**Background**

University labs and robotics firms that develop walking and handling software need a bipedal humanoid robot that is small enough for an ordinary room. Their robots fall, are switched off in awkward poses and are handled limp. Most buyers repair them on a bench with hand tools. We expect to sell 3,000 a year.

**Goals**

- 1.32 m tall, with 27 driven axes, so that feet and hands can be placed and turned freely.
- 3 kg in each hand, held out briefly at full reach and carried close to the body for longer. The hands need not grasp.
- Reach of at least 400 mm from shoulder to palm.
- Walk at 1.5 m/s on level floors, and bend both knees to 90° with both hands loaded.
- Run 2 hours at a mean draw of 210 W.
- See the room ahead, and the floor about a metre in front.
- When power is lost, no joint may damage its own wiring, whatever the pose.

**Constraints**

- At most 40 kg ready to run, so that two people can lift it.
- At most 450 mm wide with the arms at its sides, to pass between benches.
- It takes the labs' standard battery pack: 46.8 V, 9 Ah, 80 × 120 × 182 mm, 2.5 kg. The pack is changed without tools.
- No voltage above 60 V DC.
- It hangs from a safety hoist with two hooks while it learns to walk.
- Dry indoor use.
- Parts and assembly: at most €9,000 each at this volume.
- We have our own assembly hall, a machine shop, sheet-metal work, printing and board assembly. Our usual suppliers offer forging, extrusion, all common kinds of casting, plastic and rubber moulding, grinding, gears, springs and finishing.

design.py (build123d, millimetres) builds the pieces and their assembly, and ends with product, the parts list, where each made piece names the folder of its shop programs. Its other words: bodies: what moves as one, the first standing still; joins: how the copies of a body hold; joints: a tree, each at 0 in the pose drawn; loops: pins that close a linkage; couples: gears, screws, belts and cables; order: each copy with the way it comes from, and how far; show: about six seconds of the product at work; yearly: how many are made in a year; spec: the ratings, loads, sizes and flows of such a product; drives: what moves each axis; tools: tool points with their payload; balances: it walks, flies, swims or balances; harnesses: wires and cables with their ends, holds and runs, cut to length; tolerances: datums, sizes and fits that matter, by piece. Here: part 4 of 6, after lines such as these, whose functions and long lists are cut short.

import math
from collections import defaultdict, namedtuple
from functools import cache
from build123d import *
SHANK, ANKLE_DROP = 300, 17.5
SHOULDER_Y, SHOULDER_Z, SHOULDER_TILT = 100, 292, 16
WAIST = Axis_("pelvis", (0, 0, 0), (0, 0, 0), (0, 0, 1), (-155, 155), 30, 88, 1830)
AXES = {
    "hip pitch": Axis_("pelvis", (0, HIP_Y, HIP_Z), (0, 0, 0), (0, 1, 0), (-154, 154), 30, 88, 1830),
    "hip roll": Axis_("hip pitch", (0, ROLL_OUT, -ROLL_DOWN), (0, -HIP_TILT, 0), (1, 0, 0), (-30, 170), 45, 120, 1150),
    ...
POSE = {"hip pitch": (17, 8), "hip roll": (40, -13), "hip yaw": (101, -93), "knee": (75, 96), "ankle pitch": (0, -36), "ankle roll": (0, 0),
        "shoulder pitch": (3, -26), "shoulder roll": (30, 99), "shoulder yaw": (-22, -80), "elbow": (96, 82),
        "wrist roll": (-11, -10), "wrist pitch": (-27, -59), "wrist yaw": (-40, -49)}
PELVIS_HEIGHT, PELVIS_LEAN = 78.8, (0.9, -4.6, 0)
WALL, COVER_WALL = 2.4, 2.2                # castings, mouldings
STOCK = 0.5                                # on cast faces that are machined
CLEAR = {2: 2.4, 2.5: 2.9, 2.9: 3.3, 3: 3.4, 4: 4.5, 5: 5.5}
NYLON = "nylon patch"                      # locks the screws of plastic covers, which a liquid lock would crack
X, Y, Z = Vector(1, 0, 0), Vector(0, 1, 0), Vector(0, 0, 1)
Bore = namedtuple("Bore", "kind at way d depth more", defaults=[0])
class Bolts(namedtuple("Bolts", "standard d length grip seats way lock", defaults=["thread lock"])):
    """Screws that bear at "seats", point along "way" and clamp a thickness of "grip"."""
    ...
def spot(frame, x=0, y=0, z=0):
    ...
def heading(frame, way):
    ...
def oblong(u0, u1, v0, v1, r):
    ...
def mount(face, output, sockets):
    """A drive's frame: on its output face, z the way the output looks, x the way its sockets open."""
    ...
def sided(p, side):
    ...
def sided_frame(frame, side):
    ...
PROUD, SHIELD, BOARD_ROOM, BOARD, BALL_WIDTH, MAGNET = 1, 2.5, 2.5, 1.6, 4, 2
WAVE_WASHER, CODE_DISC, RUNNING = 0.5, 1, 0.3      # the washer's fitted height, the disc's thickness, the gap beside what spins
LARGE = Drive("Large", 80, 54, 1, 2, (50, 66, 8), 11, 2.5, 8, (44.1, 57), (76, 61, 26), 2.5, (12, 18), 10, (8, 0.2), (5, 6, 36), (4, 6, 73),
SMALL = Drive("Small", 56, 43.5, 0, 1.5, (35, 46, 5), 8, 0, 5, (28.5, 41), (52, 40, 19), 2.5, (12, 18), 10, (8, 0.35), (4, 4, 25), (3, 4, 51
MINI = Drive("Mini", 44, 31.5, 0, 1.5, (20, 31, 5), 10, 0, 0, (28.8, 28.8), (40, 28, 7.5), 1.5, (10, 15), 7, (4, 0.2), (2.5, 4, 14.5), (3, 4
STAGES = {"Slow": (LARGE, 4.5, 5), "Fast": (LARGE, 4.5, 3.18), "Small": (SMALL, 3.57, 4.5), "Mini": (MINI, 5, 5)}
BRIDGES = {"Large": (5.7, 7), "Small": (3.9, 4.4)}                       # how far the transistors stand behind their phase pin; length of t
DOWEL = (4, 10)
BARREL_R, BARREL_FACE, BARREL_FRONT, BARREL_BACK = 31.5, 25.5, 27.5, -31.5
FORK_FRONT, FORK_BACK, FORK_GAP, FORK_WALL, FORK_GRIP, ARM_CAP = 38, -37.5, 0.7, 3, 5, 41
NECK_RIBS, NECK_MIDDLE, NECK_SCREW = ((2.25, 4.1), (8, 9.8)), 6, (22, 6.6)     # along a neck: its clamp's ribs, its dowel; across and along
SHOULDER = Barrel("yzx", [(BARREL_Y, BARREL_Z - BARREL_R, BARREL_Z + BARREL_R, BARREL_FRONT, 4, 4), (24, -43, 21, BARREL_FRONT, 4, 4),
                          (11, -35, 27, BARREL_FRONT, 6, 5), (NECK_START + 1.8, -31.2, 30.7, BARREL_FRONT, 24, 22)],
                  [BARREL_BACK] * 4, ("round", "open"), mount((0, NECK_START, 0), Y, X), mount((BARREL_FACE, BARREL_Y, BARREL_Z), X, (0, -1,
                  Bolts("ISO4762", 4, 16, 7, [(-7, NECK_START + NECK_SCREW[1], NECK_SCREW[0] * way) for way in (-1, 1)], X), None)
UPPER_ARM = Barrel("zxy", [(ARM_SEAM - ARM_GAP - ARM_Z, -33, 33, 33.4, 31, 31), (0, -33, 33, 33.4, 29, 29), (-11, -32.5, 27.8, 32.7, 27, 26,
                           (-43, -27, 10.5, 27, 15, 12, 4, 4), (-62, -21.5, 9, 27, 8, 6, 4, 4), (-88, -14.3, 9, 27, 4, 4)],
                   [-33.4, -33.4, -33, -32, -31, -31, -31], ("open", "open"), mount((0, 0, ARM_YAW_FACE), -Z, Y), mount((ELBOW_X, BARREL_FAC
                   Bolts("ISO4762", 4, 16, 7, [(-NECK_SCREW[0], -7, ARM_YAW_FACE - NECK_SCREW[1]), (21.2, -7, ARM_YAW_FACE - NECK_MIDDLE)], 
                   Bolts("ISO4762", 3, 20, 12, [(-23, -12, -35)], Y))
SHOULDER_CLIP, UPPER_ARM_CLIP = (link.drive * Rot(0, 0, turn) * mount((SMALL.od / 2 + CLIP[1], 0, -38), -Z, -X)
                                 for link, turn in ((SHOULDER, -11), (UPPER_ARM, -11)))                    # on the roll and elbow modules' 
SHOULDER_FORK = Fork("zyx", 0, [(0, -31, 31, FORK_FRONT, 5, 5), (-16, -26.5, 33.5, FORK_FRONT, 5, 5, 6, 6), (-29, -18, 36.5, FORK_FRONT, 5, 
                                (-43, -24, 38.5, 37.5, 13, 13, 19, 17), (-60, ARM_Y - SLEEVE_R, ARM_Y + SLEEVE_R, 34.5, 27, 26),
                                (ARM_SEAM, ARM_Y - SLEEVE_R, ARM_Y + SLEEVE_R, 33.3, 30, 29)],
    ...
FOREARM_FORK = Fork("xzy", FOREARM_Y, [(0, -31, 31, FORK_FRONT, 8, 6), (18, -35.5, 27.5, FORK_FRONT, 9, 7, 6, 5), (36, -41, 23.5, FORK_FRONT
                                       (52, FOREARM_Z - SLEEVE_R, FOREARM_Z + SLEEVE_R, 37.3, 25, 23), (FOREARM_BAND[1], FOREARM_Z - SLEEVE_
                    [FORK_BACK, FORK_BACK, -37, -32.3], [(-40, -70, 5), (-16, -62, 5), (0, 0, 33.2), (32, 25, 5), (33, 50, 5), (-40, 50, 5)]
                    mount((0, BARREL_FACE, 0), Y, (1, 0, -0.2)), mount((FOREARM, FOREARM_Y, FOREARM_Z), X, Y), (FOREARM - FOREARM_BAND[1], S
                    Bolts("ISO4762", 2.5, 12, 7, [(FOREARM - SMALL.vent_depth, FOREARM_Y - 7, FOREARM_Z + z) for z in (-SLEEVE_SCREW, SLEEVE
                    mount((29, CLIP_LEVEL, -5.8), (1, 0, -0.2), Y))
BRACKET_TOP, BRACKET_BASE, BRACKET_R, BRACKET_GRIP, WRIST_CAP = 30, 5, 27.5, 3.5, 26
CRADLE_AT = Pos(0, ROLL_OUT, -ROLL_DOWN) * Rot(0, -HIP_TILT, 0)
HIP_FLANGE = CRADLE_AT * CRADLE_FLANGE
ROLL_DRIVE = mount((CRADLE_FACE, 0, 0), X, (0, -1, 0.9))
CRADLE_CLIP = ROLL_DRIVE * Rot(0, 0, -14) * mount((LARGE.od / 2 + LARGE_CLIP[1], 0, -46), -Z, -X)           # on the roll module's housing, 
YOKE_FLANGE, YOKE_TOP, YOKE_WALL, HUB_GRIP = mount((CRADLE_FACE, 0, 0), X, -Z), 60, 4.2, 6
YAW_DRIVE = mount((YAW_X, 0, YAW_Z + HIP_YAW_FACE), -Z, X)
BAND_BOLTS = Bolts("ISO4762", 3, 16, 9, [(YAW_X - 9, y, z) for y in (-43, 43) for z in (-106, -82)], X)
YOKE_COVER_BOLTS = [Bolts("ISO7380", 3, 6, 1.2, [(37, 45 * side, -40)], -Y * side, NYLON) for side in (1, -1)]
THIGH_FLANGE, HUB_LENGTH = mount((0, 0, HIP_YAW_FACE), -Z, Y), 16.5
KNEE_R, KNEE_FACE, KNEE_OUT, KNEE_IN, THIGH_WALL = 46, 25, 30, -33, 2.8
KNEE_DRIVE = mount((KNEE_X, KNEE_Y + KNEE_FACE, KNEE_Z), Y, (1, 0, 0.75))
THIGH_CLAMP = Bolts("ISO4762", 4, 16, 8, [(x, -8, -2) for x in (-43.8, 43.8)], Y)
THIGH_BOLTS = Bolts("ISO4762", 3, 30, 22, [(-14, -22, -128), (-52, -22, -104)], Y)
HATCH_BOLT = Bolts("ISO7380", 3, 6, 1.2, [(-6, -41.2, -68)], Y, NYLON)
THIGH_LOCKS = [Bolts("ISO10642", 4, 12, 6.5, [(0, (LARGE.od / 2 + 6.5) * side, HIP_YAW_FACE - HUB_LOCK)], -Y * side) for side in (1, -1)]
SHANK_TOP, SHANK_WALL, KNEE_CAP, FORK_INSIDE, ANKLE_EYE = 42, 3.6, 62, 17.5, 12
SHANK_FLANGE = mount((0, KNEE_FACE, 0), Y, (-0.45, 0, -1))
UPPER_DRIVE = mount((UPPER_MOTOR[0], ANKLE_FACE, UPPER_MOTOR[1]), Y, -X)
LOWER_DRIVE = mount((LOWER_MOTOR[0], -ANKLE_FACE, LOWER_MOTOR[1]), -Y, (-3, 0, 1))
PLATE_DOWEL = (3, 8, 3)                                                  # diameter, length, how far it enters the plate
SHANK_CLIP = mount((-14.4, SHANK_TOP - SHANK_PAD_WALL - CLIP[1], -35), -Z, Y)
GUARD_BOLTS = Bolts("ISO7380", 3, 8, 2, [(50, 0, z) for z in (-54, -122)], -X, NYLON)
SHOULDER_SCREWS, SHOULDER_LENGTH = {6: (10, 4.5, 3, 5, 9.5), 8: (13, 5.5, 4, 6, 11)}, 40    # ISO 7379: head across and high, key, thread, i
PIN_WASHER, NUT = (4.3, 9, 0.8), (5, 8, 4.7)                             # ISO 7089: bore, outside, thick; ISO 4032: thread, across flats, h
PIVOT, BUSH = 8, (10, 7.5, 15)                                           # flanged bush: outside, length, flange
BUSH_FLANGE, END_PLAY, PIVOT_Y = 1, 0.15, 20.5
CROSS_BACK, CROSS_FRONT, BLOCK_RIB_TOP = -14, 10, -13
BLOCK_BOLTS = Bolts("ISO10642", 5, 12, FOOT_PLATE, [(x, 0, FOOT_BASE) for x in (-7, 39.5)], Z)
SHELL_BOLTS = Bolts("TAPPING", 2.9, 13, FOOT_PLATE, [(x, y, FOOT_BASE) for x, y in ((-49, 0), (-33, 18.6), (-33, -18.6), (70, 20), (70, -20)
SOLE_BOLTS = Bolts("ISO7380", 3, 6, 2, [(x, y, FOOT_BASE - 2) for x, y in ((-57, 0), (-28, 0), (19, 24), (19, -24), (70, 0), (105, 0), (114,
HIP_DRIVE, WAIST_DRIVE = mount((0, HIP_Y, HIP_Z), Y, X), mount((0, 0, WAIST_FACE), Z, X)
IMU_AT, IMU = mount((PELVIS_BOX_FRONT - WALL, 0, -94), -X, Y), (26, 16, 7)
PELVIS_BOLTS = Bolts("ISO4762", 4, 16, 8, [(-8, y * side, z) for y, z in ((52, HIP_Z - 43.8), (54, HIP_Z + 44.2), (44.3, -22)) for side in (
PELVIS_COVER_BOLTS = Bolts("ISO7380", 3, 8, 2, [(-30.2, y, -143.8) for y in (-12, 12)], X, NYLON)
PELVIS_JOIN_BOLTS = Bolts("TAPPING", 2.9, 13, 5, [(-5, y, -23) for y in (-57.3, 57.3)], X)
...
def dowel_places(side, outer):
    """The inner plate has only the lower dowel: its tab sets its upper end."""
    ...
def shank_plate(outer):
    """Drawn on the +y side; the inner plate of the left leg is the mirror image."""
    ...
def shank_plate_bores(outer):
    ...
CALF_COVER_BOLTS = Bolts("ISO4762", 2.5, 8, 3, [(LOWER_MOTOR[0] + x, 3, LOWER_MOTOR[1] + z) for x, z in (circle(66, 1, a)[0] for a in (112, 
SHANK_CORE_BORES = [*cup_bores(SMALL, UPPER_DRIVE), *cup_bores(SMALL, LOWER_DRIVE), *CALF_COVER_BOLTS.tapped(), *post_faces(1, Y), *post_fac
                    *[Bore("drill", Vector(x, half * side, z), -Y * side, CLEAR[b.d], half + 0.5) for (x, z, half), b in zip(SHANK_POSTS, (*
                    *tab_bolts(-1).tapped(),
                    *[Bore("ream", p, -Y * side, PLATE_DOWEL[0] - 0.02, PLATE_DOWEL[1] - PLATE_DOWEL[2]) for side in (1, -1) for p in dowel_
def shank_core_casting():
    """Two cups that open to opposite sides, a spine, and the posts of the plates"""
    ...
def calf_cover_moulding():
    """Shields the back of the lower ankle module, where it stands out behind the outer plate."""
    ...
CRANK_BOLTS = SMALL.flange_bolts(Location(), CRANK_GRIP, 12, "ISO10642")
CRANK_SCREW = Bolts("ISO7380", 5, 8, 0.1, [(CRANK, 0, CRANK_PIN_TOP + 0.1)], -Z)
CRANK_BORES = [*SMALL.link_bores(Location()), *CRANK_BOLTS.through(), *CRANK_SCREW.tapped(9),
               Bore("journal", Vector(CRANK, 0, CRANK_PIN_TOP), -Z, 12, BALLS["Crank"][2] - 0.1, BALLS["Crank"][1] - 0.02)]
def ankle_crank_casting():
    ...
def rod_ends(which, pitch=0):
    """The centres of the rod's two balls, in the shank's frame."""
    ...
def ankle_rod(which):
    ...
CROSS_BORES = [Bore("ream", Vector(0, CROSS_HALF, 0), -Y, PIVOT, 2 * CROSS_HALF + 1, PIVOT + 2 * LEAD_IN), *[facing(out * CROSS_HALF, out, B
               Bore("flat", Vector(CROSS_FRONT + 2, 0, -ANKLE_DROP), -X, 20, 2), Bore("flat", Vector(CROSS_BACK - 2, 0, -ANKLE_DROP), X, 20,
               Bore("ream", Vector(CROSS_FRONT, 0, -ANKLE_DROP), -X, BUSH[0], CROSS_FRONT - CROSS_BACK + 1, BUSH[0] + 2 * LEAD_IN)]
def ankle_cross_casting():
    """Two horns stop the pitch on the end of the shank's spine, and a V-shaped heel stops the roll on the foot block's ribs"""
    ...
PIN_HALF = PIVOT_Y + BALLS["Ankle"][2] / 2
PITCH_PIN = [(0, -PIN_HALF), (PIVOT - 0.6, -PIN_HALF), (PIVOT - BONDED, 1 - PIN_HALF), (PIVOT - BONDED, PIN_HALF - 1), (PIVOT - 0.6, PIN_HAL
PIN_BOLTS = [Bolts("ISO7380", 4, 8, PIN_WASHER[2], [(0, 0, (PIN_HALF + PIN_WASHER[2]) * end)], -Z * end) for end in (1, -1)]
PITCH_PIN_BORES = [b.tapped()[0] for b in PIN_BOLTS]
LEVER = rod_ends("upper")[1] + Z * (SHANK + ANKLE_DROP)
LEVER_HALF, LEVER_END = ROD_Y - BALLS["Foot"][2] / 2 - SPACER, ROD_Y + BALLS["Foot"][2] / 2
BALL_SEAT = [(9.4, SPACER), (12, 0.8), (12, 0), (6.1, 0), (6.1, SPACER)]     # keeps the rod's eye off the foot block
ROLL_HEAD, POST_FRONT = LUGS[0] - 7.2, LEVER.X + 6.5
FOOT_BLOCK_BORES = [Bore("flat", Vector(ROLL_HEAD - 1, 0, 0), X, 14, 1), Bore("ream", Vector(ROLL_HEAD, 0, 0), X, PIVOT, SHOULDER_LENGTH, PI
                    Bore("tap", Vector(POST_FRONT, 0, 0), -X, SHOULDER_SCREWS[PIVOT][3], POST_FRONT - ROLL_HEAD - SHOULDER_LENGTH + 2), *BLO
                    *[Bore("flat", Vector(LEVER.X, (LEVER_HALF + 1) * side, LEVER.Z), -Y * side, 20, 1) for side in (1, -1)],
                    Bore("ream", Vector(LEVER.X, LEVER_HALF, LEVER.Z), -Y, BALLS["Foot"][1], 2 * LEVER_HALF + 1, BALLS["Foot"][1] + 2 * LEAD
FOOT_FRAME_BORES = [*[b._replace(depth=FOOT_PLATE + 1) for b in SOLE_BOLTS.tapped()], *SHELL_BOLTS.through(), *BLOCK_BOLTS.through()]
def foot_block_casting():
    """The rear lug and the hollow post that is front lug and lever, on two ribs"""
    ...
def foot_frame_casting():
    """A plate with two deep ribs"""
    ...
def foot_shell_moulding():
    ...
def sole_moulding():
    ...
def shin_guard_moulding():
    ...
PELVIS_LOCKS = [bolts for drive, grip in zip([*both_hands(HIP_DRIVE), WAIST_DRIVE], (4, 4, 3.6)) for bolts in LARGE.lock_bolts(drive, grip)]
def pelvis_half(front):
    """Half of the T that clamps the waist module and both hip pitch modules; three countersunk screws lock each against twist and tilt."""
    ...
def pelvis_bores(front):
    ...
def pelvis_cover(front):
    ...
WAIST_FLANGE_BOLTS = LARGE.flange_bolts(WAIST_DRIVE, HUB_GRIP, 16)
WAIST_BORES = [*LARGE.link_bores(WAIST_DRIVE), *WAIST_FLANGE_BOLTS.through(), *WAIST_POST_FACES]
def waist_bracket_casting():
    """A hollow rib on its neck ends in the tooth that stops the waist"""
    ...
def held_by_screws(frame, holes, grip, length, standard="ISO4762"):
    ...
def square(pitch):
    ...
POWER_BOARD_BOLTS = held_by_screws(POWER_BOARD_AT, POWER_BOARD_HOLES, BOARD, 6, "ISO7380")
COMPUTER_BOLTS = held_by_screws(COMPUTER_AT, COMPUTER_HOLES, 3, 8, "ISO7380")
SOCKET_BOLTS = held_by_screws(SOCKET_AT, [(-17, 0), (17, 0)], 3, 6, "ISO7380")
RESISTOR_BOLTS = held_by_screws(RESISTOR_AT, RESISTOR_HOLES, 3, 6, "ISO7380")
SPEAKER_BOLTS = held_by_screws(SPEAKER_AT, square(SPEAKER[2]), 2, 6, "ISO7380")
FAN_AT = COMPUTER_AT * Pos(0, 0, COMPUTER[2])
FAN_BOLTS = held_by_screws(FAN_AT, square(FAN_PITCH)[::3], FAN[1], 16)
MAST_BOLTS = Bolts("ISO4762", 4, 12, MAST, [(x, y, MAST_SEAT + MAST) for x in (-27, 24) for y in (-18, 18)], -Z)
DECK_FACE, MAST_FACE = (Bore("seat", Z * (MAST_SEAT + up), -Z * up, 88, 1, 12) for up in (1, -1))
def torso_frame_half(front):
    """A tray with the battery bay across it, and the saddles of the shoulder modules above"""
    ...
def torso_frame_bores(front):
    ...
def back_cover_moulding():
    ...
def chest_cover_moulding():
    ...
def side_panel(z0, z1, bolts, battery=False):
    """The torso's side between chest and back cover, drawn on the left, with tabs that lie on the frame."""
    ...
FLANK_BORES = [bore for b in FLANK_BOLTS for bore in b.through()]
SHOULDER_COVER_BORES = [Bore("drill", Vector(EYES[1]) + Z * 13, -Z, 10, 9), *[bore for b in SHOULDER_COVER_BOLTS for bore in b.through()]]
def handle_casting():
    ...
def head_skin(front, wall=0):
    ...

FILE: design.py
HEAD_MOUNT_BOLTS = Bolts("ISO7380", 3, 8, 2, [(x - MAST_STAY / 2 - 2, y, z) for x, z in ((STAY_PATH[0][0], 347), (STAY_PATH[2][0], 455)) for y in (-7, 7)], X, NYLON)


@cache
def head_back_moulding():
    with BuildPart() as part:
        add(head_skin(False))
        take(less(head_skin(False, COVER_WALL), bosses(HEAD_BOLTS, 9, -70), bosses(HEAD_MOUNT_BOLTS, 9, -30)), wells(HEAD_BOLTS, 65), wells(HEAD_MOUNT_BOLTS, 25))
    return part.part


def face_opening(inset):
    return slab(FACE, "yzx", 5, 90, inset=inset, draft=0.6)


@cache
def head_front_moulding():
    with BuildPart() as part:
        add(head_skin(True))
        take(less(head_skin(True, COVER_WALL), bosses(HEAD_BOLTS, 5.6, 70)), pilots(HEAD_BOLTS), face_opening(0))
        take([drum(y, z, 1, "yzx", 66, 50) for y, z in MICROPHONE_PORTS])
    return part.part


@cache
def light_guide_moulding():
    """Its rear edge is cut blunt at the temples."""
    with BuildPart() as part:
        add(head_skin(True) & face_opening(0.1))
        take(head_skin(True, COVER_WALL), face_opening(LIGHT_WIDTH), prism([(0, 400, 0), (36.5, 400, 0), (47, 470, 0), (0, 470, 0)], "xzy", -70, 70))
    return part.part


@cache
def face_liner_moulding():
    """The cheeks and the chin inside the open face; its edge sits in the light guide."""
    with BuildPart() as part:
        add(head_skin(True))
        add(prism(oblong(-70, 70, DECK, LINER_TOP + 9, 0), "yzx", LINER_BACK, 6))
        add(slab(FACE, "yzx", LINER_BACK, 90, inset=LIGHT_WIDTH - 0.09, draft=0.6), mode=Mode.INTERSECT)
        take(slab(FACE, "yzx", LINER_BACK - 1, 90, inset=LIGHT_WIDTH + LINER_WALL, draft=0.6), slab(oblong(-70, 70, LINER_TOP, 500, 0), "yzx", 90, LINER_BACK - 1, draft=0.6))
    return part.part


LIDAR_BOLTS = Bolts("ISO7380", 3, 20, LIDAR_DROP + MAST - 0.2,
                    [spot(LIDAR_AT, x * LIDAR[2] / 2, y * LIDAR[3] / 2, 0.2 - MAST - LIDAR_DROP) for x in (-1, 1) for y in (-1, 1)], -Z)
CAMERA_BOLTS = Bolts("ISO7380", 3, 8, MAST - 0.2, [spot(CAMERA_AT, x * CAMERA[3] / 2, 0, 0.2 - MAST) for x in (-1, 1)], heading(CAMERA_AT, Z))
MAST_BORES = [MAST_FACE._replace(more=0), *MAST_BOLTS.through(), *LIDAR_BOLTS.through(), Bore("drill", Z * MAST_SEAT, Z, 13, MAST + 0.5),
              *[b._replace(depth=MAST_STAY + 2) for b in HEAD_MOUNT_BOLTS.tapped()],
              *[b._replace(at=b.at + b.way * CAMERA_BOLTS.grip, way=-b.way) for b in CAMERA_BOLTS.through()]]


@cache
def mast_casting():
    """Carries lidar, camera and the head's shells; two notches let a driver reach the camera's screws"""
    notches = [CAMERA_AT * slab([(up * CAMERA[3] / 2, 0, 3.2), (up * (MAST_HALF + 3), 0, 3.6)], "xyz", -13, -32, draft=0) for up in (1, -1)]
    half, high = MAST_WAIST

    def halves(outline, width, draft=0.55):
        return [slab(outline, "xzy", 0, width * up, draft=draft) for up in (1, -1)]

    with BuildPart() as part:
        add(halves(strip(MAST_PATH, MAST, 1.5), MAST_HALF))
        add([piece for p in LIDAR_BOLTS.seats[::2] for piece in halves(oblong(p.X - LIDAR_RIB / 2, p.X + LIDAR_RIB / 2, LIDAR_AT.position.Z,
                                                                              LIDAR_AT.position.Z + LIDAR_DROP + 2, 0), MAST_HALF)])
        take(*notches, [slab([(-60, DECK - 20, 0), (50, DECK - 20, 0), (0, high + 8, 0), (-60, high + 8, 0)], "xzy", (MAST_HALF + 1) * up, half * up, draft=30) for up in (1, -1)])
        add(halves(strip(STAY_PATH, MAST_STAY, 4), half - 0.2))
        add(less(prism([(x, z, 0) for x, z in MAST_PATH[:3] + STAY_PATH[::-1]], "xzy", -MAST_WEB / 2, MAST_WEB / 2), halves(MAST_WINDOW, MAST_WEB, -3)))
        add(halves(oblong(-MAST_FOOT, MAST_FOOT, MAST_SEAT - STOCK - 0.1, MAST_SEAT + MAST + 0.15, 0), MAST_HALF))
    return part.part


# ================================================================ cast and moulded pieces, as they leave the tool and as finished
@cache
def shoulder_front_casting():
    return barrel_half(SHOULDER, True)


@cache
def make_left_shoulder_front_shell():
    return machined(shoulder_front_casting(), barrel_bores(SHOULDER, True))


@cache
def make_right_shoulder_front_shell():
    return mirrored(make_left_shoulder_front_shell())


@cache
def shoulder_rear_casting():
    return barrel_half(SHOULDER, False)


@cache
def make_left_shoulder_rear_shell():
    return machined(shoulder_rear_casting(), barrel_bores(SHOULDER, False))


@cache
def make_right_shoulder_rear_shell():
    return mirrored(make_left_shoulder_rear_shell())


@cache
def fork_front_casting():
    return fork_half(SHOULDER_FORK, True)


@cache
def make_left_fork_front_shell():
    return machined(fork_front_casting(), fork_bores(SHOULDER_FORK, True))


@cache
def make_right_fork_front_shell():
    return mirrored(make_left_fork_front_shell())


@cache
def fork_rear_casting():
    return fork_half(SHOULDER_FORK, False)


@cache
def make_left_fork_rear_shell():
    return machined(fork_rear_casting(), fork_bores(SHOULDER_FORK, False))


@cache
def make_right_fork_rear_shell():
    return mirrored(make_left_fork_rear_shell())


@cache
def upper_arm_outer_casting():
    return barrel_half(UPPER_ARM, True)


@cache
def make_left_upper_arm_outer_shell():
    return machined(upper_arm_outer_casting(), barrel_bores(UPPER_ARM, True))


@cache
def make_right_upper_arm_outer_shell():
    return mirrored(make_left_upper_arm_outer_shell())


@cache
def upper_arm_inner_casting():
    return barrel_half(UPPER_ARM, False)


@cache
def make_left_upper_arm_inner_shell():
    return machined(upper_arm_inner_casting(), barrel_bores(UPPER_ARM, False))


@cache
def make_right_upper_arm_inner_shell():
    return mirrored(make_left_upper_arm_inner_shell())


@cache
def forearm_outer_casting():
    return fork_half(FOREARM_FORK, True)


@cache
def make_left_forearm_outer_shell():
    return machined(forearm_outer_casting(), fork_bores(FOREARM_FORK, True))


@cache
def make_right_forearm_outer_shell():
    return mirrored(make_left_forearm_outer_shell())


@cache
def make_forearm_band():
    return machined(forearm_band_casting(), fork_bores(FOREARM_FORK, False))


@cache
def make_left_elbow_cover():
    return elbow_cover_moulding()


@cache
def make_right_elbow_cover():
    return mirrored(make_left_elbow_cover())


@cache
def wrist_front_casting():
    return wrist_half(True)


@cache
def make_wrist_front_shell():
    return machined(wrist_front_casting(), wrist_bores(True))


@cache
def wrist_rear_casting():
    return wrist_half(False)


@cache
def make_wrist_rear_shell():
    return machined(wrist_rear_casting(), wrist_bores(False))


@cache
def make_wrist_bracket():
    return machined(wrist_bracket_casting(), BRACKET_BORES)


@cache
def make_left_hip_cradle():
    return machined(hip_cradle_casting(), CRADLE_BORES)


@cache
def make_right_hip_cradle():
    return mirrored(make_left_hip_cradle())


@cache
def make_left_hip_cap():
    return hip_cap_moulding()


@cache
def make_right_hip_cap():
    return mirrored(make_left_hip_cap())


@cache
def make_left_knee_motor_cap():
    return knee_cap_moulding()


@cache
def make_right_knee_motor_cap():
    return mirrored(make_left_knee_motor_cap())


@cache
def make_yaw_motor_cap():
    return yaw_cap_moulding()


@cache
def make_hip_yoke():
    return machined(hip_yoke_casting(), YOKE_BORES)


@cache
def make_yoke_cover():
    return machined(yoke_cover_moulding(), YOKE_COVER_BORES)


@cache
def make_hip_clamp_band():
    return machined(hip_band_casting(), BAND_BORES)


@cache
def thigh_outer_casting():
    return thigh_half(True)


@cache
def make_left_thigh_outer_shell():
    return machined(thigh_outer_casting(), thigh_bores(True))


@cache
def make_right_thigh_outer_shell():
    return mirrored(make_left_thigh_outer_shell())


@cache
def thigh_inner_casting():
    return thigh_half(False)


@cache
def make_left_thigh_inner_shell():
    return machined(thigh_inner_casting(), thigh_bores(False))


@cache
def make_right_thigh_inner_shell():
    return mirrored(make_left_thigh_inner_shell())


@cache
def make_left_thigh_hatch():
    return thigh_hatch_moulding()


@cache
def make_right_thigh_hatch():
    return mirrored(make_left_thigh_hatch())


@cache
def shank_outer_casting():
    return shank_plate(True)


@cache
def make_left_shank_outer_plate():
    return machined(shank_outer_casting(), shank_plate_bores(True))


@cache
def make_right_shank_outer_plate():
    return mirrored(make_left_shank_outer_plate())


@cache
def shank_inner_casting():
    return shank_plate(False)


@cache
def make_right_shank_inner_plate():
    return machined(shank_inner_casting(), shank_plate_bores(False))


@cache
def make_left_shank_inner_plate():
    return mirrored(make_right_shank_inner_plate())


@cache
def make_left_shank_core():
    return machined(shank_core_casting(), SHANK_CORE_BORES)


@cache
def make_right_shank_core():
    return mirrored(make_left_shank_core())


@cache
def make_left_calf_cover():
    return calf_cover_moulding()


@cache
def make_right_calf_cover():
    return mirrored(make_left_calf_cover())


@cache
def make_shin_guard():
    return shin_guard_moulding()


@cache
def make_ankle_crank():
    return machined(ankle_crank_casting(), CRANK_BORES)


@cache
def make_ankle_cross():
    return machined(ankle_cross_casting(), CROSS_BORES)


@cache
def make_foot_block():
    return machined(foot_block_casting(), FOOT_BLOCK_BORES)


@cache
def make_foot_frame():
    return machined(foot_frame_casting(), FOOT_FRAME_BORES)


@cache
def make_foot_shell():
    return foot_shell_moulding()


@cache
def make_sole():
    return sole_moulding()


@cache
def pelvis_front_casting():
    return pelvis_half(True)


@cache
def make_pelvis_front_frame():
    return machined(pelvis_front_casting(), pelvis_bores(True))


@cache
def pelvis_rear_casting():
    return pelvis_half(False)


@cache
def make_pelvis_rear_frame():
    return machined(pelvis_rear_casting(), pelvis_bores(False))


@cache
def pelvis_front_moulding():
    return pelvis_cover(True)


@cache
def make_pelvis_front_cover():
    return pelvis_front_moulding()


@cache
def pelvis_rear_moulding():
    return pelvis_cover(False)


@cache
def make_pelvis_rear_cover():
    return pelvis_rear_moulding()


@cache
def make_waist_bracket():
    return machined(waist_bracket_casting(), WAIST_BORES)


@cache
def torso_front_casting():
    return torso_frame_half(True)


@cache
def make_torso_front_frame():
    return machined(torso_front_casting(), torso_frame_bores(True))


@cache
def torso_rear_casting():
    return torso_frame_half(False)


@cache
def make_torso_rear_frame():
    return machined(torso_rear_casting(), torso_frame_bores(False))


@cache
def make_back_cover():
    return back_cover_moulding()


@cache
def make_chest_cover():
    return chest_cover_moulding()


@cache
def left_flank_moulding():
    return side_panel(0, SHOULDER_Z + 0.4, FLANK_BOLTS, battery=True)


@cache
def make_left_flank_cover():
    return machined(left_flank_moulding(), FLANK_BORES)


@cache
def right_flank_moulding():
    return side_panel(0, SHOULDER_Z + 0.4, FLANK_BOLTS)


@cache
def make_right_flank_cover():
    return mirrored(machined(right_flank_moulding(), FLANK_BORES))


@cache
def shoulder_cover_moulding():
    return side_panel(SHOULDER_Z - 0.4, 400, SHOULDER_COVER_BOLTS)


@cache
def make_left_shoulder_cover():
    return machined(shoulder_cover_moulding(), SHOULDER_COVER_BORES)


@cache
def make_right_shoulder_cover():
    return mirrored(make_left_shoulder_cover())


@cache
def make_head_mast():
    return machined(mast_casting(), MAST_BORES)


@cache
def make_carry_handle():
    return handle_casting()


@cache
def make_head_rear_shell():
    return head_back_moulding()


@cache
def make_head_front_shell():
    return head_front_moulding()


@cache
def make_light_guide():
    return light_guide_moulding()


@cache
def make_face_liner():
    return face_liner_moulding()


@cache
def make_left_hand():
    return less(hand_moulding(), hand_socket())


@cache
def make_right_hand():
    return mirrored(make_left_hand())


@cache
def make_arm_cap():
    return round_cap(ARM_CAP)


@cache
def make_wrist_cap():
    return round_cap(WRIST_CAP)


@cache
def make_knee_cap():
    return round_cap(KNEE_CAP)


@cache
def cable_clip(bore, height, width, length):
    with BuildPart() as part:
        with BuildSketch():
            Circle(height - 0.3)
            with Locations((height - 0.4, 0)):
                Rectangle(0.8, width)
            Circle(bore / 2, mode=Mode.SUBTRACT)
            with Locations((-bore / 2, 0)):
                Rectangle(bore, 0.5, mode=Mode.SUBTRACT)
        extrude(amount=length / 2, both=True)
    return part.part


@cache
def make_screw_plug():
    across, thick = PLUG_HEAD
    return revolved([(0, 0), (across - 0.4, 0), (across, -thick), (6.88, -thick), (6.8, -2.5), (6.2, -3), (0, -3)])


# ================================================================ turned and cut pieces
@cache
def make_hand_core():
    return revolved(HAND_CORE, HAND_CORE_BORES)

@cache
def make_thigh_hub():
    return revolved(HUB, HUB_BORES)


@cache
def make_ball_seat():
    return revolved(BALL_SEAT)


@cache
def make_ankle_pin():
    return revolved(PITCH_PIN, PITCH_PIN_BORES)


@cache
def make_long_ankle_rod():
    return ankle_rod("upper")


@cache
def make_short_ankle_rod():
    return ankle_rod("lower")


@cache
def make_power_board():
    with BuildPart() as part:
        with BuildSketch():
            RectangleRounded(*POWER_BOARD, 3)
            with Locations(POWER_BOARD_HOLES):
                Circle(1.6, mode=Mode.SUBTRACT)
            with Locations([peg for socket in POWER_SOCKETS.values() for peg in pegs(*socket[:4])]):
                Circle(PEG[0] / 2, mode=Mode.SUBTRACT)
        extrude(amount=BOARD)
    return part.part


# ================================================================ bought units
@cache
def dowel_pin(d, length):
    return revolved([(0, 0), (0.8 * d, 0), (d, 0.1 * d), (d, length - 0.1 * d), (0.8 * d, length), (0, length)])


@cache
def flanged_bush():
    od, length, flange = BUSH
    end = length - BUSH_FLANGE
    return revolved([(PIVOT + 0.02, -BUSH_FLANGE), (flange, -BUSH_FLANGE), (flange, 0), (od + 0.03, 0), (od + 0.03, end - 0.4), (od - 0.4, end), (PIVOT + 0.02, end)])


@cache
def shoulder_screw(d):
    across, high, key, thread, length = SHOULDER_SCREWS[d]
    end = -SHOULDER_LENGTH
    with BuildPart() as part:
        add(turned([(0, end - length), (0.8 * thread, end - length), (thread, end - length + 0.1 * thread), (thread, end), (d - 0.4, end), (d - 0.02, end + 0.2), (d - 0.02, 0),
                    (across, 0), (across, 0.9 * high), (0.9 * across, high), (0, high)]))
        with BuildSketch(Plane.XY.offset(high)):
            RegularPolygon(key / 2, 6, major_radius=False)
        extrude(amount=-0.55 * high, mode=Mode.SUBTRACT)
    return part.part


@cache
def hex_nut():
    thread, across, high = NUT
    with BuildPart() as part:
        with BuildSketch():
            RegularPolygon(across / 2, 6, major_radius=False)
            Circle(thread / 2, mode=Mode.SUBTRACT)
        extrude(amount=high)
    return part.part


@cache
def lifting_eye():
    with BuildPart() as part:
        add(turned([(0, -8), (4.8, -8), (6, -7.4), (6, 0), (9, 0), (9, 11), (3, 13.5), (0, 13.5)]))
        with Locations(Location((0, 0, 21), (90, 0, 0))):
            Torus(9, 2.3)
    return part.part


@cache
def battery():
    """Drawn in the torso's frame: two finger pockets, four lamps, a button, a label's recess and a lip in its face, and a notch for the socket at its far end."""
    (x0, x1, z0, z1), face = BATTERY, BATTERY_FACE
    x, z = (x0 + x1) / 2, (z0 + z1) / 2
    with BuildPart() as part:
        add(prism(oblong(x0, x1, z0, z1, 4), "xzy", face - BATTERY_LENGTH, face))
        chamfer(part.faces().sort_by(Axis.Y)[-1].edges(), 0.8)
        add(prism([(CATCH[2] - 8, z1 - 0.2, 0), (CATCH[2], z1 - 0.2, 0), (CATCH[2], z1 + CATCH[3], 0)], "yzx", *CATCH[:2]))
        take([prism(oblong(x - 12, x + 16, z + dz - 11, z + dz + 11, 3), "xzy", face - 13, face + 1) for dz in (-25, 25)])
        take([slab(oblong(x - 15, x + 19, z + dz - 14, z + dz + 14, 6), "xzy", face + 1, face - 1.5, draft=45) for dz in (-25, 25)])
        add(prism(oblong(x - 21, x + 17, z0 - 4, z0 + 2, 1.5), "xzy", face - 3, face - 1))
        take(prism(oblong(x0 + 5, x0 + 17, z1 - 25, z1 - 6, 1.5), "xzy", face - 0.4, face + 1))
        button = [(x - 16, z, 7.5), (x - 28, z + 6.5, 1), (x - 28, z - 6.5, 1)]
        take([drum(x + dx, z, 1, "xzy", face + 1, face - 1) for dx in (-1, 4, 9, 14)], less(prism(button, "xzy", face - 1.2, face + 1), prism(button, "xzy", face - 2, face - 0.3, 0.9)))
        take(prism([(x1 - 14, face + 0.1, 0), (x1 + 1, face - 8, 0), (x1 + 1, face + 1, 0)], "xyz", z0 - 1, z1 + 1))
        take(prism(oblong(x0 - 1, FRAME_BACK + 12.2, SOCKET_AT.position.Z - 12.2, SOCKET_AT.position.Z + 12.2, 0), "xzy", -100, SOCKET_AT.position.Y + 8))
    return part.part


def battery_socket():
    with BuildPart() as part:
        add([prism(oblong(-22, 22, -8, 8, 2), "xyz", 0, 3), prism(oblong(-12, 12, -8, 8, 0), "xyz", -12, 16)])
        with Locations((-17, 0, 3), (17, 0, 3)):
            Hole(CLEAR[3] / 2)
    return part.part


def brake_resistor():
    """Its finned case gives the heat to the torso's frame."""
    length, width, height = RESISTOR
    with BuildPart() as part:
        add([prism(oblong(-length / 2, length / 2, -width / 2, width / 2, 0), "xyz", 0, height), *[prism([(x, 0, 3.6), (x, y, 3.6)], "xyz", 0, 3) for x, y in RESISTOR_HOLES]])
        with BuildSketch(Plane.XY.offset(height)), GridLocations(0, 3, 1, 4):
            Rectangle(length, 1.5)
        extrude(amount=-2, mode=Mode.SUBTRACT)
        with Locations([(x, y, 3) for x, y in RESISTOR_HOLES]):
            Hole(CLEAR[3] / 2)
    return part.part


@cache
def computer():
    """A carrier in a finned aluminium case, with a foot at each corner."""
    length, width, height = COMPUTER
    with BuildPart() as part:
        add(prism(oblong(-length / 2, length / 2, -width / 2, width / 2, 3), "xyz", 0, height))
        with BuildSketch(Plane.XY.offset(3)):
            with Locations(COMPUTER_HOLES):
                RectangleRounded(11, 11, 1)
        extrude(amount=height, mode=Mode.SUBTRACT)
        with BuildSketch(Plane.XY.offset(height - 4)):
            with GridLocations(0, 4, 1, 6):
                Rectangle(length, 2.4)
        extrude(amount=4, mode=Mode.SUBTRACT)
        with Locations([(x, y, 3) for x, y in COMPUTER_HOLES]):
            Hole(CLEAR[3] / 2)
        take([cutter(b) for b in held_by_screws(Pos(0, 0, height), square(FAN_PITCH)[::3], FAN[1], 16).tapped()])
    return part.part


@cache
def fan():
    side, height = FAN
    with BuildPart() as part:
        with BuildSketch():
            RectangleRounded(side, side, 3)
            Circle(side / 2 - 1, mode=Mode.SUBTRACT)
            with Locations(square(FAN_PITCH)):
                Circle(CLEAR[3] / 2, mode=Mode.SUBTRACT)
            Circle(side / 4)
        extrude(amount=height)
        with PolarLocations(0.36 * side, 4):
            Box(0.27 * side, 2, 1.5, align=(Align.CENTER, Align.CENTER, Align.MIN))
        with PolarLocations(0.33 * side, 7), Locations(Location((0, 0, 0.6 * height), (35, 0, 0))):
            Box(0.23 * side, 8, 0.8)
    return part.part


def speaker():
    side, depth, pitch = SPEAKER
    with BuildPart() as part:
        add([prism(oblong(-side / 2, side / 2, -side / 2, side / 2, 3), "xyz", 0, 2), turned([(0, 0), (32, 0), (24, -7), (24, 2 - depth), (0, 2 - depth)])])
        take(turned([(0, 2.1), (side - 5, 2.1), (12, -4), (0, -2)]))
        with Locations([(x, y, 2) for x, y in square(pitch)]):
            Hole(CLEAR[3] / 2)
    return part.part


def own_threads(bolts, frame):
    return [b._replace(at=spot(frame.inverse(), *b.at), way=heading(frame.inverse(), b.way)) for b in bolts.tapped()]


def lidar():
    side, height = LIDAR[:2]
    with BuildPart() as part:
        add([prism(oblong(-side / 2, side / 2, -side / 2, side / 2, 7), "xyz", 0, 33), drum(0, 0, 27, "xyz", 33, height - 20, 2)])
        with Locations((0, 0, height - 22)):
            Sphere(22)
        take([cutter(b) for b in own_threads(LIDAR_BOLTS, LIDAR_AT)])
    return part.part


def camera():
    length, height, depth, _ = CAMERA
    with BuildPart() as part:
        with BuildSketch():
            SlotOverall(length, height)
        extrude(amount=depth)
        fillet(part.faces().sort_by(Axis.Z)[-1].edges(), 3)
        with Locations([(x, 0, depth) for x in (-32, -17, 11, 32)]):
            Hole(4.5, 0.8)
        take([cutter(b) for b in own_threads(CAMERA_BOLTS, CAMERA_AT)])
    return part.part


@cache
def lamp_way():
    """Round the face from the chin to the chin, lying against the back of the light guide."""
    room, edge = head_skin(True, COVER_WALL + LAMP / 2 + 0.04), belt(FACE, "yzx", 0, LAMP_INSET).outer_wire()
    left = sorted((p for p in edge.positions([k / 72 for k in range(72)]) if p.Y > LAMP_END), key=lambda p: math.atan2(p.Z - FACE[0][1], p.Y))
    way = [max((hit for hit, _ in room.find_intersection_points(Axis(p, X))), key=lambda hit: hit.X) for p in left]
    return way + [sided(p, -1) for p in reversed(way)]


def face_lamp():
    with BuildPart() as part:
        with BuildLine():
            path = Spline(*lamp_way())
        with BuildSketch(Plane(path @ 0, z_dir=path % 0)):
            Circle(LAMP / 2)
        sweep()
    return part.part


def small_unit(length, width, height):
    """A potted module with four ports or lenses in a row."""
    with BuildPart() as part:
        add(prism(oblong(-length / 2, length / 2, -width / 2, width / 2, 2), "xyz", 0, height))
        with Locations((0, 0, height)), GridLocations(length / 4, 0, 4, 1):
            Hole(1.5, 0.8)
    return part.part


# ================================================================ putting it together
at, bodies, screws = defaultdict(list), defaultdict(list, pelvis=[]), {}
joins, joints, couples, loops, drives, groups, harnesses = [], [], [], [], [], [], []
Module = namedtuple("Module", "group housing flange board frame size")


def put(piece, body, place):
    at[piece].append(place)
    bodies[body].append(copy := f"{piece}-{len(at[piece])}")
    return copy


def step(copies, frame, way, travel=80):
    return {"put": [copies] if isinstance(copies, str) else list(copies), "from": heading(frame, way), "travel": travel}


def group(name, first, *steps):
    groups.append({"group": name, "steps": [{"put": [first]}, *steps]})
    return "@" + name


def screw_in(bolts, body, frame, side=1):
    """Puts in a set of screws, mirrored for a right limb, and gives their step."""
    kind = {"ISO4762": "Cap screw", "ISO7380": "Button screw", "ISO10642": "Countersunk screw", "TAPPING": "Tapping screw"}[bolts.standard]
    size = f"{'' if bolts.standard == 'TAPPING' else 'M'}{bolts.d}x{bolts.length}"
    name = f"{kind} {size}" + f", {bolts.lock}" * (bolts.standard != "TAPPING")
    screws[name] = {"bought": f"{bolts.standard} {size}"}
    out = -sided(bolts.way, side)
    return step([put(name, body, frame * Location(Plane(sided(p, side), z_dir=out))) for p in bolts.seats], frame, out, bolts.length + 2)


def clamp(held, body, halves):
    joins.extend([copy, held, "clamp"] for copy in bodies[body] if halves in copy)


def hinge(name, on, frame, about, **more):
    joints.append({"name": name, "type": "hinge", "on": on, "moves": name, "at": frame.position, "axis": heading(frame, about), **more})


def fit_module(joint, kind, rating, held_by, case, turns, output, flange=None, capped=False, still_tube=False):
    """One drive module, built up from the rear of its housing. case, output: the frames of its fixed and its turning side."""
    s, first, second = STAGES[kind]
    n, spinner, carrier, balls = s.name, f"{joint} rotor", f"{joint} carrier", "Mini" if s is MINI else "Main"
    housing = put(f"{n} housing", held_by, case)
    rollers = [put(f"{n} roller bearing outer ring", held_by, case * Pos(0, 0, -s.roller_back)),
               put(f"{n} roller bearing inner ring", turns, output * Pos(0, 0, -s.roller_back))]
    collar = put(f"{'Neck' if flange else n} bearing collar", turns, output)
    pins = [(put(f"{n} ring gear pin", held_by, case * pin), case * pin) for pin in s.ring_pins()]
    flange = put(flange or f"{n} flange", turns, output)
    tube = put(f"{n} cable tube", held_by, case * Pos(0, 0, -RUNNING)) if still_tube else put(f"{n} cable tube", turns, output)
    gears = [put(f"{kind} ring gears", held_by, case), put(f"{kind} second planet stage", turns, output),
             put(f"{kind} first planet stage", carrier, case), put(f"{kind} sun pinion", spinner, case)]
    front, rear = ([put(f"{balls} rotor bearing outer ring", held_by, case * Pos(0, 0, -depth)), put(f"{balls} rotor bearing inner ring", spinner, case * Pos(0, 0, -depth))]
                   for depth in (s.gears_back + BALL_WIDTH, s.ball_back))
    coils, magnets, shaft = put(f"{n} stator", held_by, case), put(f"{n} rotor", spinner, case), put(f"{n} rotor shaft", spinner, case)
    behind, board_at = case * Pos(0, 0, -s.ball_back), case * Pos(0, 0, -s.board_front) * Rot(180, 0, 0)
    shield, board = put(f"{n} end shield", held_by, case), put(f"{n} driver board", held_by, board_at)
    disc, key, washer = put(f"{balls} rotor code disc", spinner, behind), put("Stator key pin", held_by, case * s.key_pin()), put(f"{balls} wave washer", held_by, behind)
    if still_tube:
        magnet, bush = put("Shoulder encoder ring", turns, output), put("Tube bush", held_by, board_at)
    else:
        magnet, bush = put(f"{balls} output encoder magnet", turns, output * Pos(0, 0, RUNNING - s.board_front)), put(f"{balls} cable bush", held_by, board_at)
    joins.extend([a, b, "press"] for a, b in ((gears[0], housing), (gears[1], flange), (gears[3], shaft), (front[1], shaft), (rear[1], shaft), (shield, housing),
                                              (collar, flange), (key, housing), (bush, board), *[(pin, housing) for pin, _ in pins]))
    # The thin roller rings slide on, with retaining compound, and are clamped endwise by ring gears and collar.
    joins.extend([a, b, "glue"] for a, b in ((rollers[0], housing), (rollers[1], flange), (front[0], gears[0]), (coils, housing), (magnets, shaft), (disc, shaft),
                                             (tube, bush if still_tube else flange), (magnet, collar if still_tube else tube)))
    joins.append([coils, board, "solder"])
    way = heading(case.inverse(), next(j["axis"] for j in joints if j["name"] == joint)) * (1 if turns == joint else -1)
    for body, leader, ratio, between in ((carrier, joint, second, [gears[2], gears[1]]), (spinner, carrier, first, [gears[3], gears[2]])):
        hinge(body, held_by, case * Pos(0, 0, -s.gears_back), way)
        couples.append({"follows": body, "drive": leader, "ratio": ratio, "between": between, "unit": True})
    drives.append({"joint": joint, "by": [coils, magnets], "rated": rating.rated, "peak": rating.peak, "speed": rating.speed})
    pads = [put(f"{n} thermal pad", held_by, case)] if n in BRIDGES else []
    joins.extend([pad, shield, "glue"] for pad in pads)
    # The collar is pressed on while an anvil still reaches the flange's back, and the rotor gets both its bearings on the bench.
    # The stator's pins overhang the rotor, so the stator goes in after it, while a mandrel centres the shaft.
    spindle = group(f"{joint} spindle", shaft, step(front, case, Z, 20), step(magnets, case, -Z), step(rear, case, -Z))
    steps = [step(rollers, case, -Z), step(flange, case, -Z), step(collar, case, Z, 20), step(tube, case, -Z), step(gears, case, -Z),
             *[step(pin, place, Z, 12) for pin, place in pins], step(key, case, -X, 12)]
    steps += [step(copies, case, -Z) for copies in (spindle, coils, washer, shield, disc, *[magnet] * (not still_tube), *pads, board, bush)]
    if still_tube:
        steps += [step([magnet, put("Shoulder encoder head", held_by, case)], case, Z, 20), screw_in(read_head_bolts(), held_by, case)]
    if not capped:
        steps.append(screw_in(s.board_bolts(), held_by, case))
    if pads:
        steps.append(screw_in(s.bridge_bolts(), held_by, case))
    return Module(group(f"{joint} module", housing, *steps), housing, flange, board, case, s)


SIDES = (("left", 1), ("right", -1))
frames, modules, order = {}, {}, []
frames["pelvis"] = Pos(0, 0, PELVIS_HEIGHT) * Rot(*PELVIS_LEAN) * Location(Plane((0, 0, 0), x_dir=-Z, z_dir=Y))


def add_axis(name, parent, axis, angle, side=1):
    """A right limb's axes point so that the same angle gives the mirrored pose."""
    spin = lambda v: Vector(v[0] * side, v[1], v[2] * side)
    frames[name] = frames[parent] * Pos(sided(axis.origin, side)) * Rot(*spin(axis.tilt)) * Rot(*spin(axis.about) * angle)
    hinge(name, parent, frames[name], spin(axis.about), range=[limit - angle for limit in axis.limits])


class Link:
    """Places the pieces of one link; frames and ways are given as for the left side."""

    def __init__(self, body, side=1):
        self.body, self.side, self.frame = body, side, frames[body]

    def place(self, frame):
        return self.frame * sided_frame(frame, self.side)

    def put(self, piece, frame=None):
        return put(piece, self.body, self.frame if frame is None else self.place(frame))

    def handed(self, piece):
        return self.put(("Left " if self.side > 0 else "Right ") + piece)

    def step(self, copies, way, travel=110):
        return step(copies, self.frame, sided(way, self.side), travel)

    def lead(self, copy, *moves):
        return {"put": [copy], "path": [heading(self.frame, sided(move, self.side)) for move in moves]}

    def screw(self, bolts):
        return screw_in(bolts, self.body, self.frame, self.side)

    def screw_from_side(self, bolts, aside):
        """These are brought in through a pocket; a straight driver reaches each through a hole of its own."""
        return [self.lead(copy, bolts.way * -(bolts.length + 0.3), aside) for copy in self.screw(bolts)["put"]]

    def fix(self, piece, frame, to, how, way=Z, travel=15):
        joins.append([copy := self.put(piece, frame), to, how])
        return step(copy, self.place(frame), way, travel)

    def drive(self, child, kind, case, output, **more):
        rating = AXES.get(child.body.split(" ", 1)[-1], WAIST)
        modules[child.body] = fit_module(child.body, kind, rating, self.body, self.place(case), child.body, child.place(output), **more)
        return modules[child.body].group

    def neck_dowel(self, neck):
        return self.fix("Dowel pin", neck * mount((SMALL.roller[0] / 2 - DOWEL[1] / 2, 0, NECK_MIDDLE), X, Z), modules[self.body].flange, "press", travel=70)


def build_spine():
    """The torso frame is screwed on from below while the waist module is still bare."""
    torso = Link("waist")
    shoulders = [Link("waist", side).drive(Link(f"{name} shoulder pitch", side), "Small", SHOULDER_DRIVE, SHOULDER.neck, flange="Neck flange", still_tube=True)
                 for name, side in SIDES]
    rear = torso.put("Torso rear frame")
    clips = [Link("waist", side).fix("Cable clip", TORSO_CLIP, rear, "glue", -X) for _, side in SIDES]
    frame = group("torso frame", rear, *clips, *[torso.step(module, X) for module in shoulders],
                  torso.step(torso.put("Torso front frame"), X), torso.screw(FRAME_BOLTS))
    return group("spine", Link("pelvis").drive(torso, "Fast", WAIST_DRIVE, WAIST_DRIVE), torso.step(torso.put("Waist bracket"), Z), torso.screw(WAIST_FLANGE_BOLTS),
                 torso.step(frame, Z), torso.screw(WAIST_BOLTS))


def build_pelvis():
    pelvis = Link("pelvis")
    hips = [Link("pelvis", side).drive(Link(f"{name} hip pitch", side), "Fast", HIP_DRIVE, HIP_FLANGE) for name, side in SIDES]
    return [{"put": [front := pelvis.put("Pelvis front frame")]}, pelvis.fix("Pelvis IMU", IMU_AT, front, "glue", travel=80),
            *[pelvis.step(module, -X) for module in (*hips, build_spine())],
            pelvis.step(pelvis.put("Pelvis rear frame"), -X), pelvis.screw(PELVIS_BOLTS), *map(pelvis.screw, PELVIS_LOCKS),
            pelvis.step(pelvis.put("Pelvis rear cover"), -X), pelvis.screw(PELVIS_COVER_BOLTS),
            pelvis.step(pelvis.put("Pelvis front cover"), X), pelvis.screw(PELVIS_JOIN_BOLTS)]


def build_torso():
    torso, halves = Link("waist"), [Link("waist", side) for _, side in SIDES]
    steps = []
    for piece, place, bolts in (("Battery socket", SOCKET_AT, SOCKET_BOLTS), ("Power board", POWER_BOARD_AT, POWER_BOARD_BOLTS), ("Computer", COMPUTER_AT, COMPUTER_BOLTS),
                                ("Fan", FAN_AT, FAN_BOLTS), ("Brake resistor", RESISTOR_AT, RESISTOR_BOLTS), ("Speaker", SPEAKER_AT, SPEAKER_BOLTS)):
        steps += [torso.step(torso.put(piece, place), heading(place, Z)), torso.screw(bolts)]
    mast = torso.put("Head mast")
    steps += [torso.step(mast, Z), torso.screw(MAST_BOLTS), torso.step(torso.put("Depth camera", CAMERA_AT), heading(CAMERA_AT, Z)), torso.screw(CAMERA_BOLTS),
              torso.step(torso.put("Lidar", LIDAR_AT), Y), torso.screw(LIDAR_BOLTS),
              torso.fix("Microphone array", MICROPHONES_AT, mast, "glue")]
    for half, limb in zip(halves, SIDES):
        steps += [*build_shoulder(*limb), half.lead(half.handed("flank cover"), (0, 3, 0), (0, 0, -25), (0, 120, 0)), *map(half.screw, FLANK_BOLTS),
                  half.step(half.handed("shoulder cover"), (0, 1, 2), 60), *map(half.screw, SHOULDER_COVER_BOLTS)]
    face, guide, lamp, liner = (torso.put(piece) for piece in ("Head front shell", "Light guide", "Face lamp", "Face liner"))
    joins.extend([[guide, face, "glue"], [lamp, guide, "glue"], [liner, guide, "glue"]])
    return steps + [torso.step(torso.put("Chest cover"), X), torso.screw(CHEST_BOLTS), torso.step(torso.put("Head rear shell"), -X), torso.screw(HEAD_MOUNT_BOLTS),
                    torso.step(group("face", face, *[torso.step(copy, -X) for copy in (guide, lamp, liner)]), X), torso.screw(HEAD_BOLTS),
                    torso.step(torso.put("Back cover"), -X), torso.screw(BACK_BOLTS),
                    *[torso.fix("Screw plug", mount((BACK_PLUGS[z], y, z), -X, Y), "Back cover-1", "press") for _, y, z in BACK_BOLTS.seats],
                    torso.step(torso.put("Carry handle"), -X), torso.screw(HANDLE_BOLTS), torso.step([torso.put("Lifting eye", Pos(p) * Pos(0, 0, -0.4)) for p in EYES], Z, 25)]


def build_ankle(cross, foot):
    lugs, block = foot.put("Foot block"), cross.put("Ankle cross")
    bushed = group(cross.body + " cross", block, *[cross.fix("Flanged bush", mount((x, 0, -ANKLE_DROP), way, Z), block, "press", -Z) for x, way in ((CROSS_BACK, X), (CROSS_FRONT, -X))])
    return block, group(foot.body + " joint", lugs, foot.step(bushed, Z), foot.step(foot.put("Roll pin", mount((ROLL_HEAD, 0, 0), -X, Z)), -X, 60))


def build_shoe(foot):
    """It goes over the finished ankle from below, so that its collar may hide the rods' pin."""
    return group(foot.body + " shoe", foot.put("Foot frame"), foot.step(foot.put("Foot shell"), Z), foot.screw(SHELL_BOLTS))


def on_lever(out, way):
    return mount(Vector(LEVER.X, 0, LEVER.Z) + way * out, way, X)


def build_ankle_drive(name, shank, foot, which):
    """One calf module with its crank and rod; both together pitch the foot, and against each other they roll it."""
    drive, piece, axis, other = (UPPER_DRIVE, "Long ankle rod", "pitch", "roll") if which == "upper" else (LOWER_DRIVE, "Short ankle rod", "roll", "pitch")
    top, bottom = rod_ends(which, POSE["ankle pitch"][shank.side < 0])
    out, crank_name, rod_name = heading(drive, Z), f"{name} {which} crank", f"{name} {which} rod"
    frames[crank_name] = shank.place(mount(drive.position, out, (top - drive.position).project_to_plane(Plane.XZ)))
    top, bottom = (spot(shank.frame, *sided(p, shank.side)) for p in (top, bottom))
    frames[rod_name] = mount(top, (bottom - top).cross((bottom - top).cross(heading(shank.frame, Y))), bottom - top)
    crank, rod, axle = Link(crank_name), Link(rod_name), heading(frames[crank_name], Z)
    hinge(crank_name, shank.body, crank.frame, Z)          # no range of its own: it swings as far as its rod and the foot let it
    joints.append({"name": rod_name, "type": "ball", "on": crank_name, "moves": rod_name, "at": top, "axis": axle,
                   "range": {"tilt": [-12, 12], "lean": [-12, 12], "turn": [-90, 90]}})
    loops.append({"between": [rod_name, foot.body], "type": "ball", "at": bottom, "axis": axle})
    module = modules[crank_name] = fit_module(crank_name, "Small", AXES[f"ankle {axis}"], shank.body, shank.place(drive), crank_name, crank.frame)
    # Each module is listed on one axis with what the pair gives there: twice its torque in pitch, and that times ROD_Y / CRANK in roll
    drives[-1].update({"joint": f"{name} ankle {axis}", "with": f"{name} ankle {other}"})
    bar, eyes = rod.put(piece), []
    for end, centre, carrier in (("Crank", top, crank), ("Foot", bottom, foot)):
        race = rod.put(f"{end} ball joint race", Pos((centre - top).length, 0, 0))
        eyes.append(rod.step([race, put(f"{end} ball joint ball", carrier.body, Location(Plane(centre, z_dir=axle)))], Z, 15))
        joins.append([race, bar, "press"])
    return [shank.step(module.group, -out), shank.screw(SMALL.case_bolts(drive)), crank.step(crank.put("Ankle crank"), Z), crank.screw(CRANK_BOLTS),
            crank.step(group(rod_name + " with its joints", bar, *eyes), Z), crank.screw(CRANK_SCREW)]

def build_leg(name, side):
    hip, yoke, thigh, shank, cross, foot = (Link(f"{name} {axis}", side) for axis in list(AXES)[:6])
    hip.frame = hip.place(CRADLE_AT)
    roll, yaw = hip.drive(yoke, "Slow", ROLL_DRIVE, YOKE_FLANGE), yoke.drive(thigh, "Fast", YAW_DRIVE, THIGH_FLANGE, capped=True)
    yaw = group(f"{name} capped yaw module", yaw, yoke.step(yoke.put("Yaw motor cap", YAW_DRIVE), Z), yoke.screw(LARGE.board_bolts(YAW_DRIVE, YAW_CAP_POST)._replace(lock=NYLON)),
                screw_in(LARGE.stop_bolt(180 + 90 * side), yoke.body, yoke.place(YAW_DRIVE)))
    knee, hub = thigh.drive(shank, "Slow", KNEE_DRIVE, SHANK_FLANGE), thigh.put("Thigh hub", THIGH_FLANGE)
    core = shank.handed("shank core")
    dowels = [shank.fix("Plate dowel", mount(p, Y * up, X) * Pos(0, 0, PLATE_DOWEL[2] - PLATE_DOWEL[1]), core, "press") for up in (1, -1) for p in dowel_places(up, up > 0)]
    calf = group(f"{name} calf", core, *dowels, *build_ankle_drive(name, shank, foot, "upper"), *build_ankle_drive(name, shank, foot, "lower"),
                 shank.step(shank.handed("calf cover"), Y), shank.screw(CALF_COVER_BOLTS))
    plates, cradle = [shank.handed(f"shank {kind} plate") for kind in ("outer", "inner")], hip.handed("hip cradle")
    eyes = [mount(way * PIVOT_Y - Z * SHANK, way, X) for way in (Y, -Y)]
    bearings = [[shank.put("Ankle ball joint race", eye), put("Ankle ball joint ball", cross.body, shank.place(eye))] for eye in eyes]
    outer = group(f"{name} outer plate with its bearing", plates[0], shank.step(bearings[0], -Y, 15), shank.fix("Cable clip", SHANK_CLIP, plates[0], "glue", -X))
    inner = group(f"{name} inner plate with its bearing", plates[1], shank.step(bearings[1], Y, 15))
    (block, ankle), pin = build_ankle(cross, foot), mount((0, 0, 0), Y, X)
    limb = [thigh.step(hub, -Z), screw_in(HUB_BOLTS, thigh.body, thigh.place(THIGH_FLANGE)),
            thigh.step(thigh.handed("thigh outer shell"), Y), thigh.step(knee, -Y), thigh.screw(LARGE.case_bolts(KNEE_DRIVE)),
            thigh.step(thigh.handed("thigh inner shell"), -Y), *map(thigh.screw, (THIGH_CLAMP, THIGH_BOLTS, *THIGH_LOCKS)),
            thigh.step(thigh.put(f"{name.title()} knee motor cap", KNEE_DRIVE * Pos(0, 0, -KNEE_CAP_DEPTH)), -Y), thigh.screw(cap_bolts(KNEE_DRIVE, KNEE_CAP_DEPTH)),
            thigh.step(thigh.handed("thigh hatch"), -Y), thigh.screw(HATCH_BOLT),
            shank.step(outer, Y), shank.screw(SHANK_BOLTS), shank.fix("Knee cap", SHANK_FLANGE * Pos(0, 0, SHANK_TOP - KNEE_FACE - 1), plates[0], "glue"),
            shank.step(calf, -Y), *map(shank.screw, CORE_BOLTS), shank.step(inner, -Y), shank.screw(FORK_BOLT), shank.screw(tab_bolts(-1)),
            shank.step(shank.put("Shin guard"), X), shank.screw(GUARD_BOLTS),
            shank.step(ankle, -Z), cross.fix("Ankle pin", pin, block, "glue", travel=60),
            *[cross.step(cross.put("Ankle pin washer", mount(way * PIN_HALF, way, X)), way, 15) for way in (Y, -Y)], *[screw_in(b, cross.body, cross.place(pin)) for b in PIN_BOLTS],
            *[foot.lead(foot.put("Ball seat", on_lever(LEVER_HALF, way)), (2, 0, 10), (50, 0, 30)) for way in (Y, -Y)],
            *[foot.step(foot.put(piece, on_lever(LEVER_END, way)), way, 60) for piece, way in (("Lever pin", Y), ("Nut M5, thread lock", -Y))],
            foot.step(build_shoe(foot), -Z), foot.screw(BLOCK_BOLTS), foot.step(foot.put("Sole"), -Z), foot.screw(SOLE_BOLTS)]
    for (race, inner_ring), plate in zip(bearings, plates):
        joins.extend([[race, plate, "press"], [inner_ring, f"Ankle pin-{1 + (side < 0)}", "glue"]])
    return [hip.step(cradle, Y), *hip.screw_from_side(CRADLE_BOLTS, X * -80), hip.step(roll, -X), hip.screw(LARGE.case_bolts(ROLL_DRIVE)),
            hip.fix("Large cable clip", CRADLE_CLIP, modules[yoke.body].housing, "glue"), yoke.step(yoke.put("Hip yoke"), X), yoke.screw(YOKE_BOLTS),
            yoke.step(group(f"{name} leg", yaw, *limb), -X), yoke.step(yoke.put("Hip clamp band"), -X), yoke.screw(BAND_BOLTS), *map(yoke.screw, YOKE_LOCKS),
            hip.step(hip.handed("hip cap"), -X), hip.screw(ROLL_CAP_BOLTS), yoke.step(yoke.put("Yoke cover"), X), *map(yoke.screw, YOKE_COVER_BOLTS)]


def build_barrel(link, sizes, names, child, flange):
    """The module is screwed into the front shell; both shells are then clamped on the neck."""
    way = heading(sizes.drive, Z)
    steps = [link.step(link.drive(child, "Small", sizes.drive, flange), -way), link.screw(SMALL.case_bolts(sizes.drive)),
             link.fix("Cable clip", SHOULDER_CLIP if sizes is SHOULDER else UPPER_ARM_CLIP, modules[child.body].housing, "glue")]
    front = group(link.body + " barrel", link.handed(names[0]), *steps)
    steps = [link.neck_dowel(sizes.neck), link.step(front, way), link.step(link.handed(names[1]), -way, 45)]
    if sizes is SHOULDER:
        return steps + [link.screw(sizes.clamp)]
    # The upper arm's screws are brought in from behind, and tightened with the arm raised.
    return steps + [link.lead(copy, way * -45, X * -120) for bolts in (sizes.clamp, sizes.more) for copy in link.screw(bolts)["put"]]


def build_fork(link, sizes, shell, module, rear):
    """rear: the copy that shuts the clamp."""
    way, front = heading(sizes.flange, Z), link.handed(shell)
    clipped = group(link.body + " fork", front, link.fix("Cable clip", sizes.clip, front, "glue", -X))
    return [link.step(clipped, way), link.screw(fork_bolts(sizes)), link.step(module, -way), link.step(rear, -way), link.screw(fork_key(sizes)), link.screw(sizes.clamp),
            link.fix("Arm cap", sizes.flange * Pos(0, 0, FORK_FRONT - BARREL_FACE - 1), front, "glue")]


def build_shoulder(name, side):
    shoulder, fork = (Link(f"{name} shoulder {axis}", side) for axis in ("pitch", "roll"))
    return build_barrel(shoulder, SHOULDER, ("shoulder front shell", "shoulder rear shell"), fork, SHOULDER_FORK.flange)
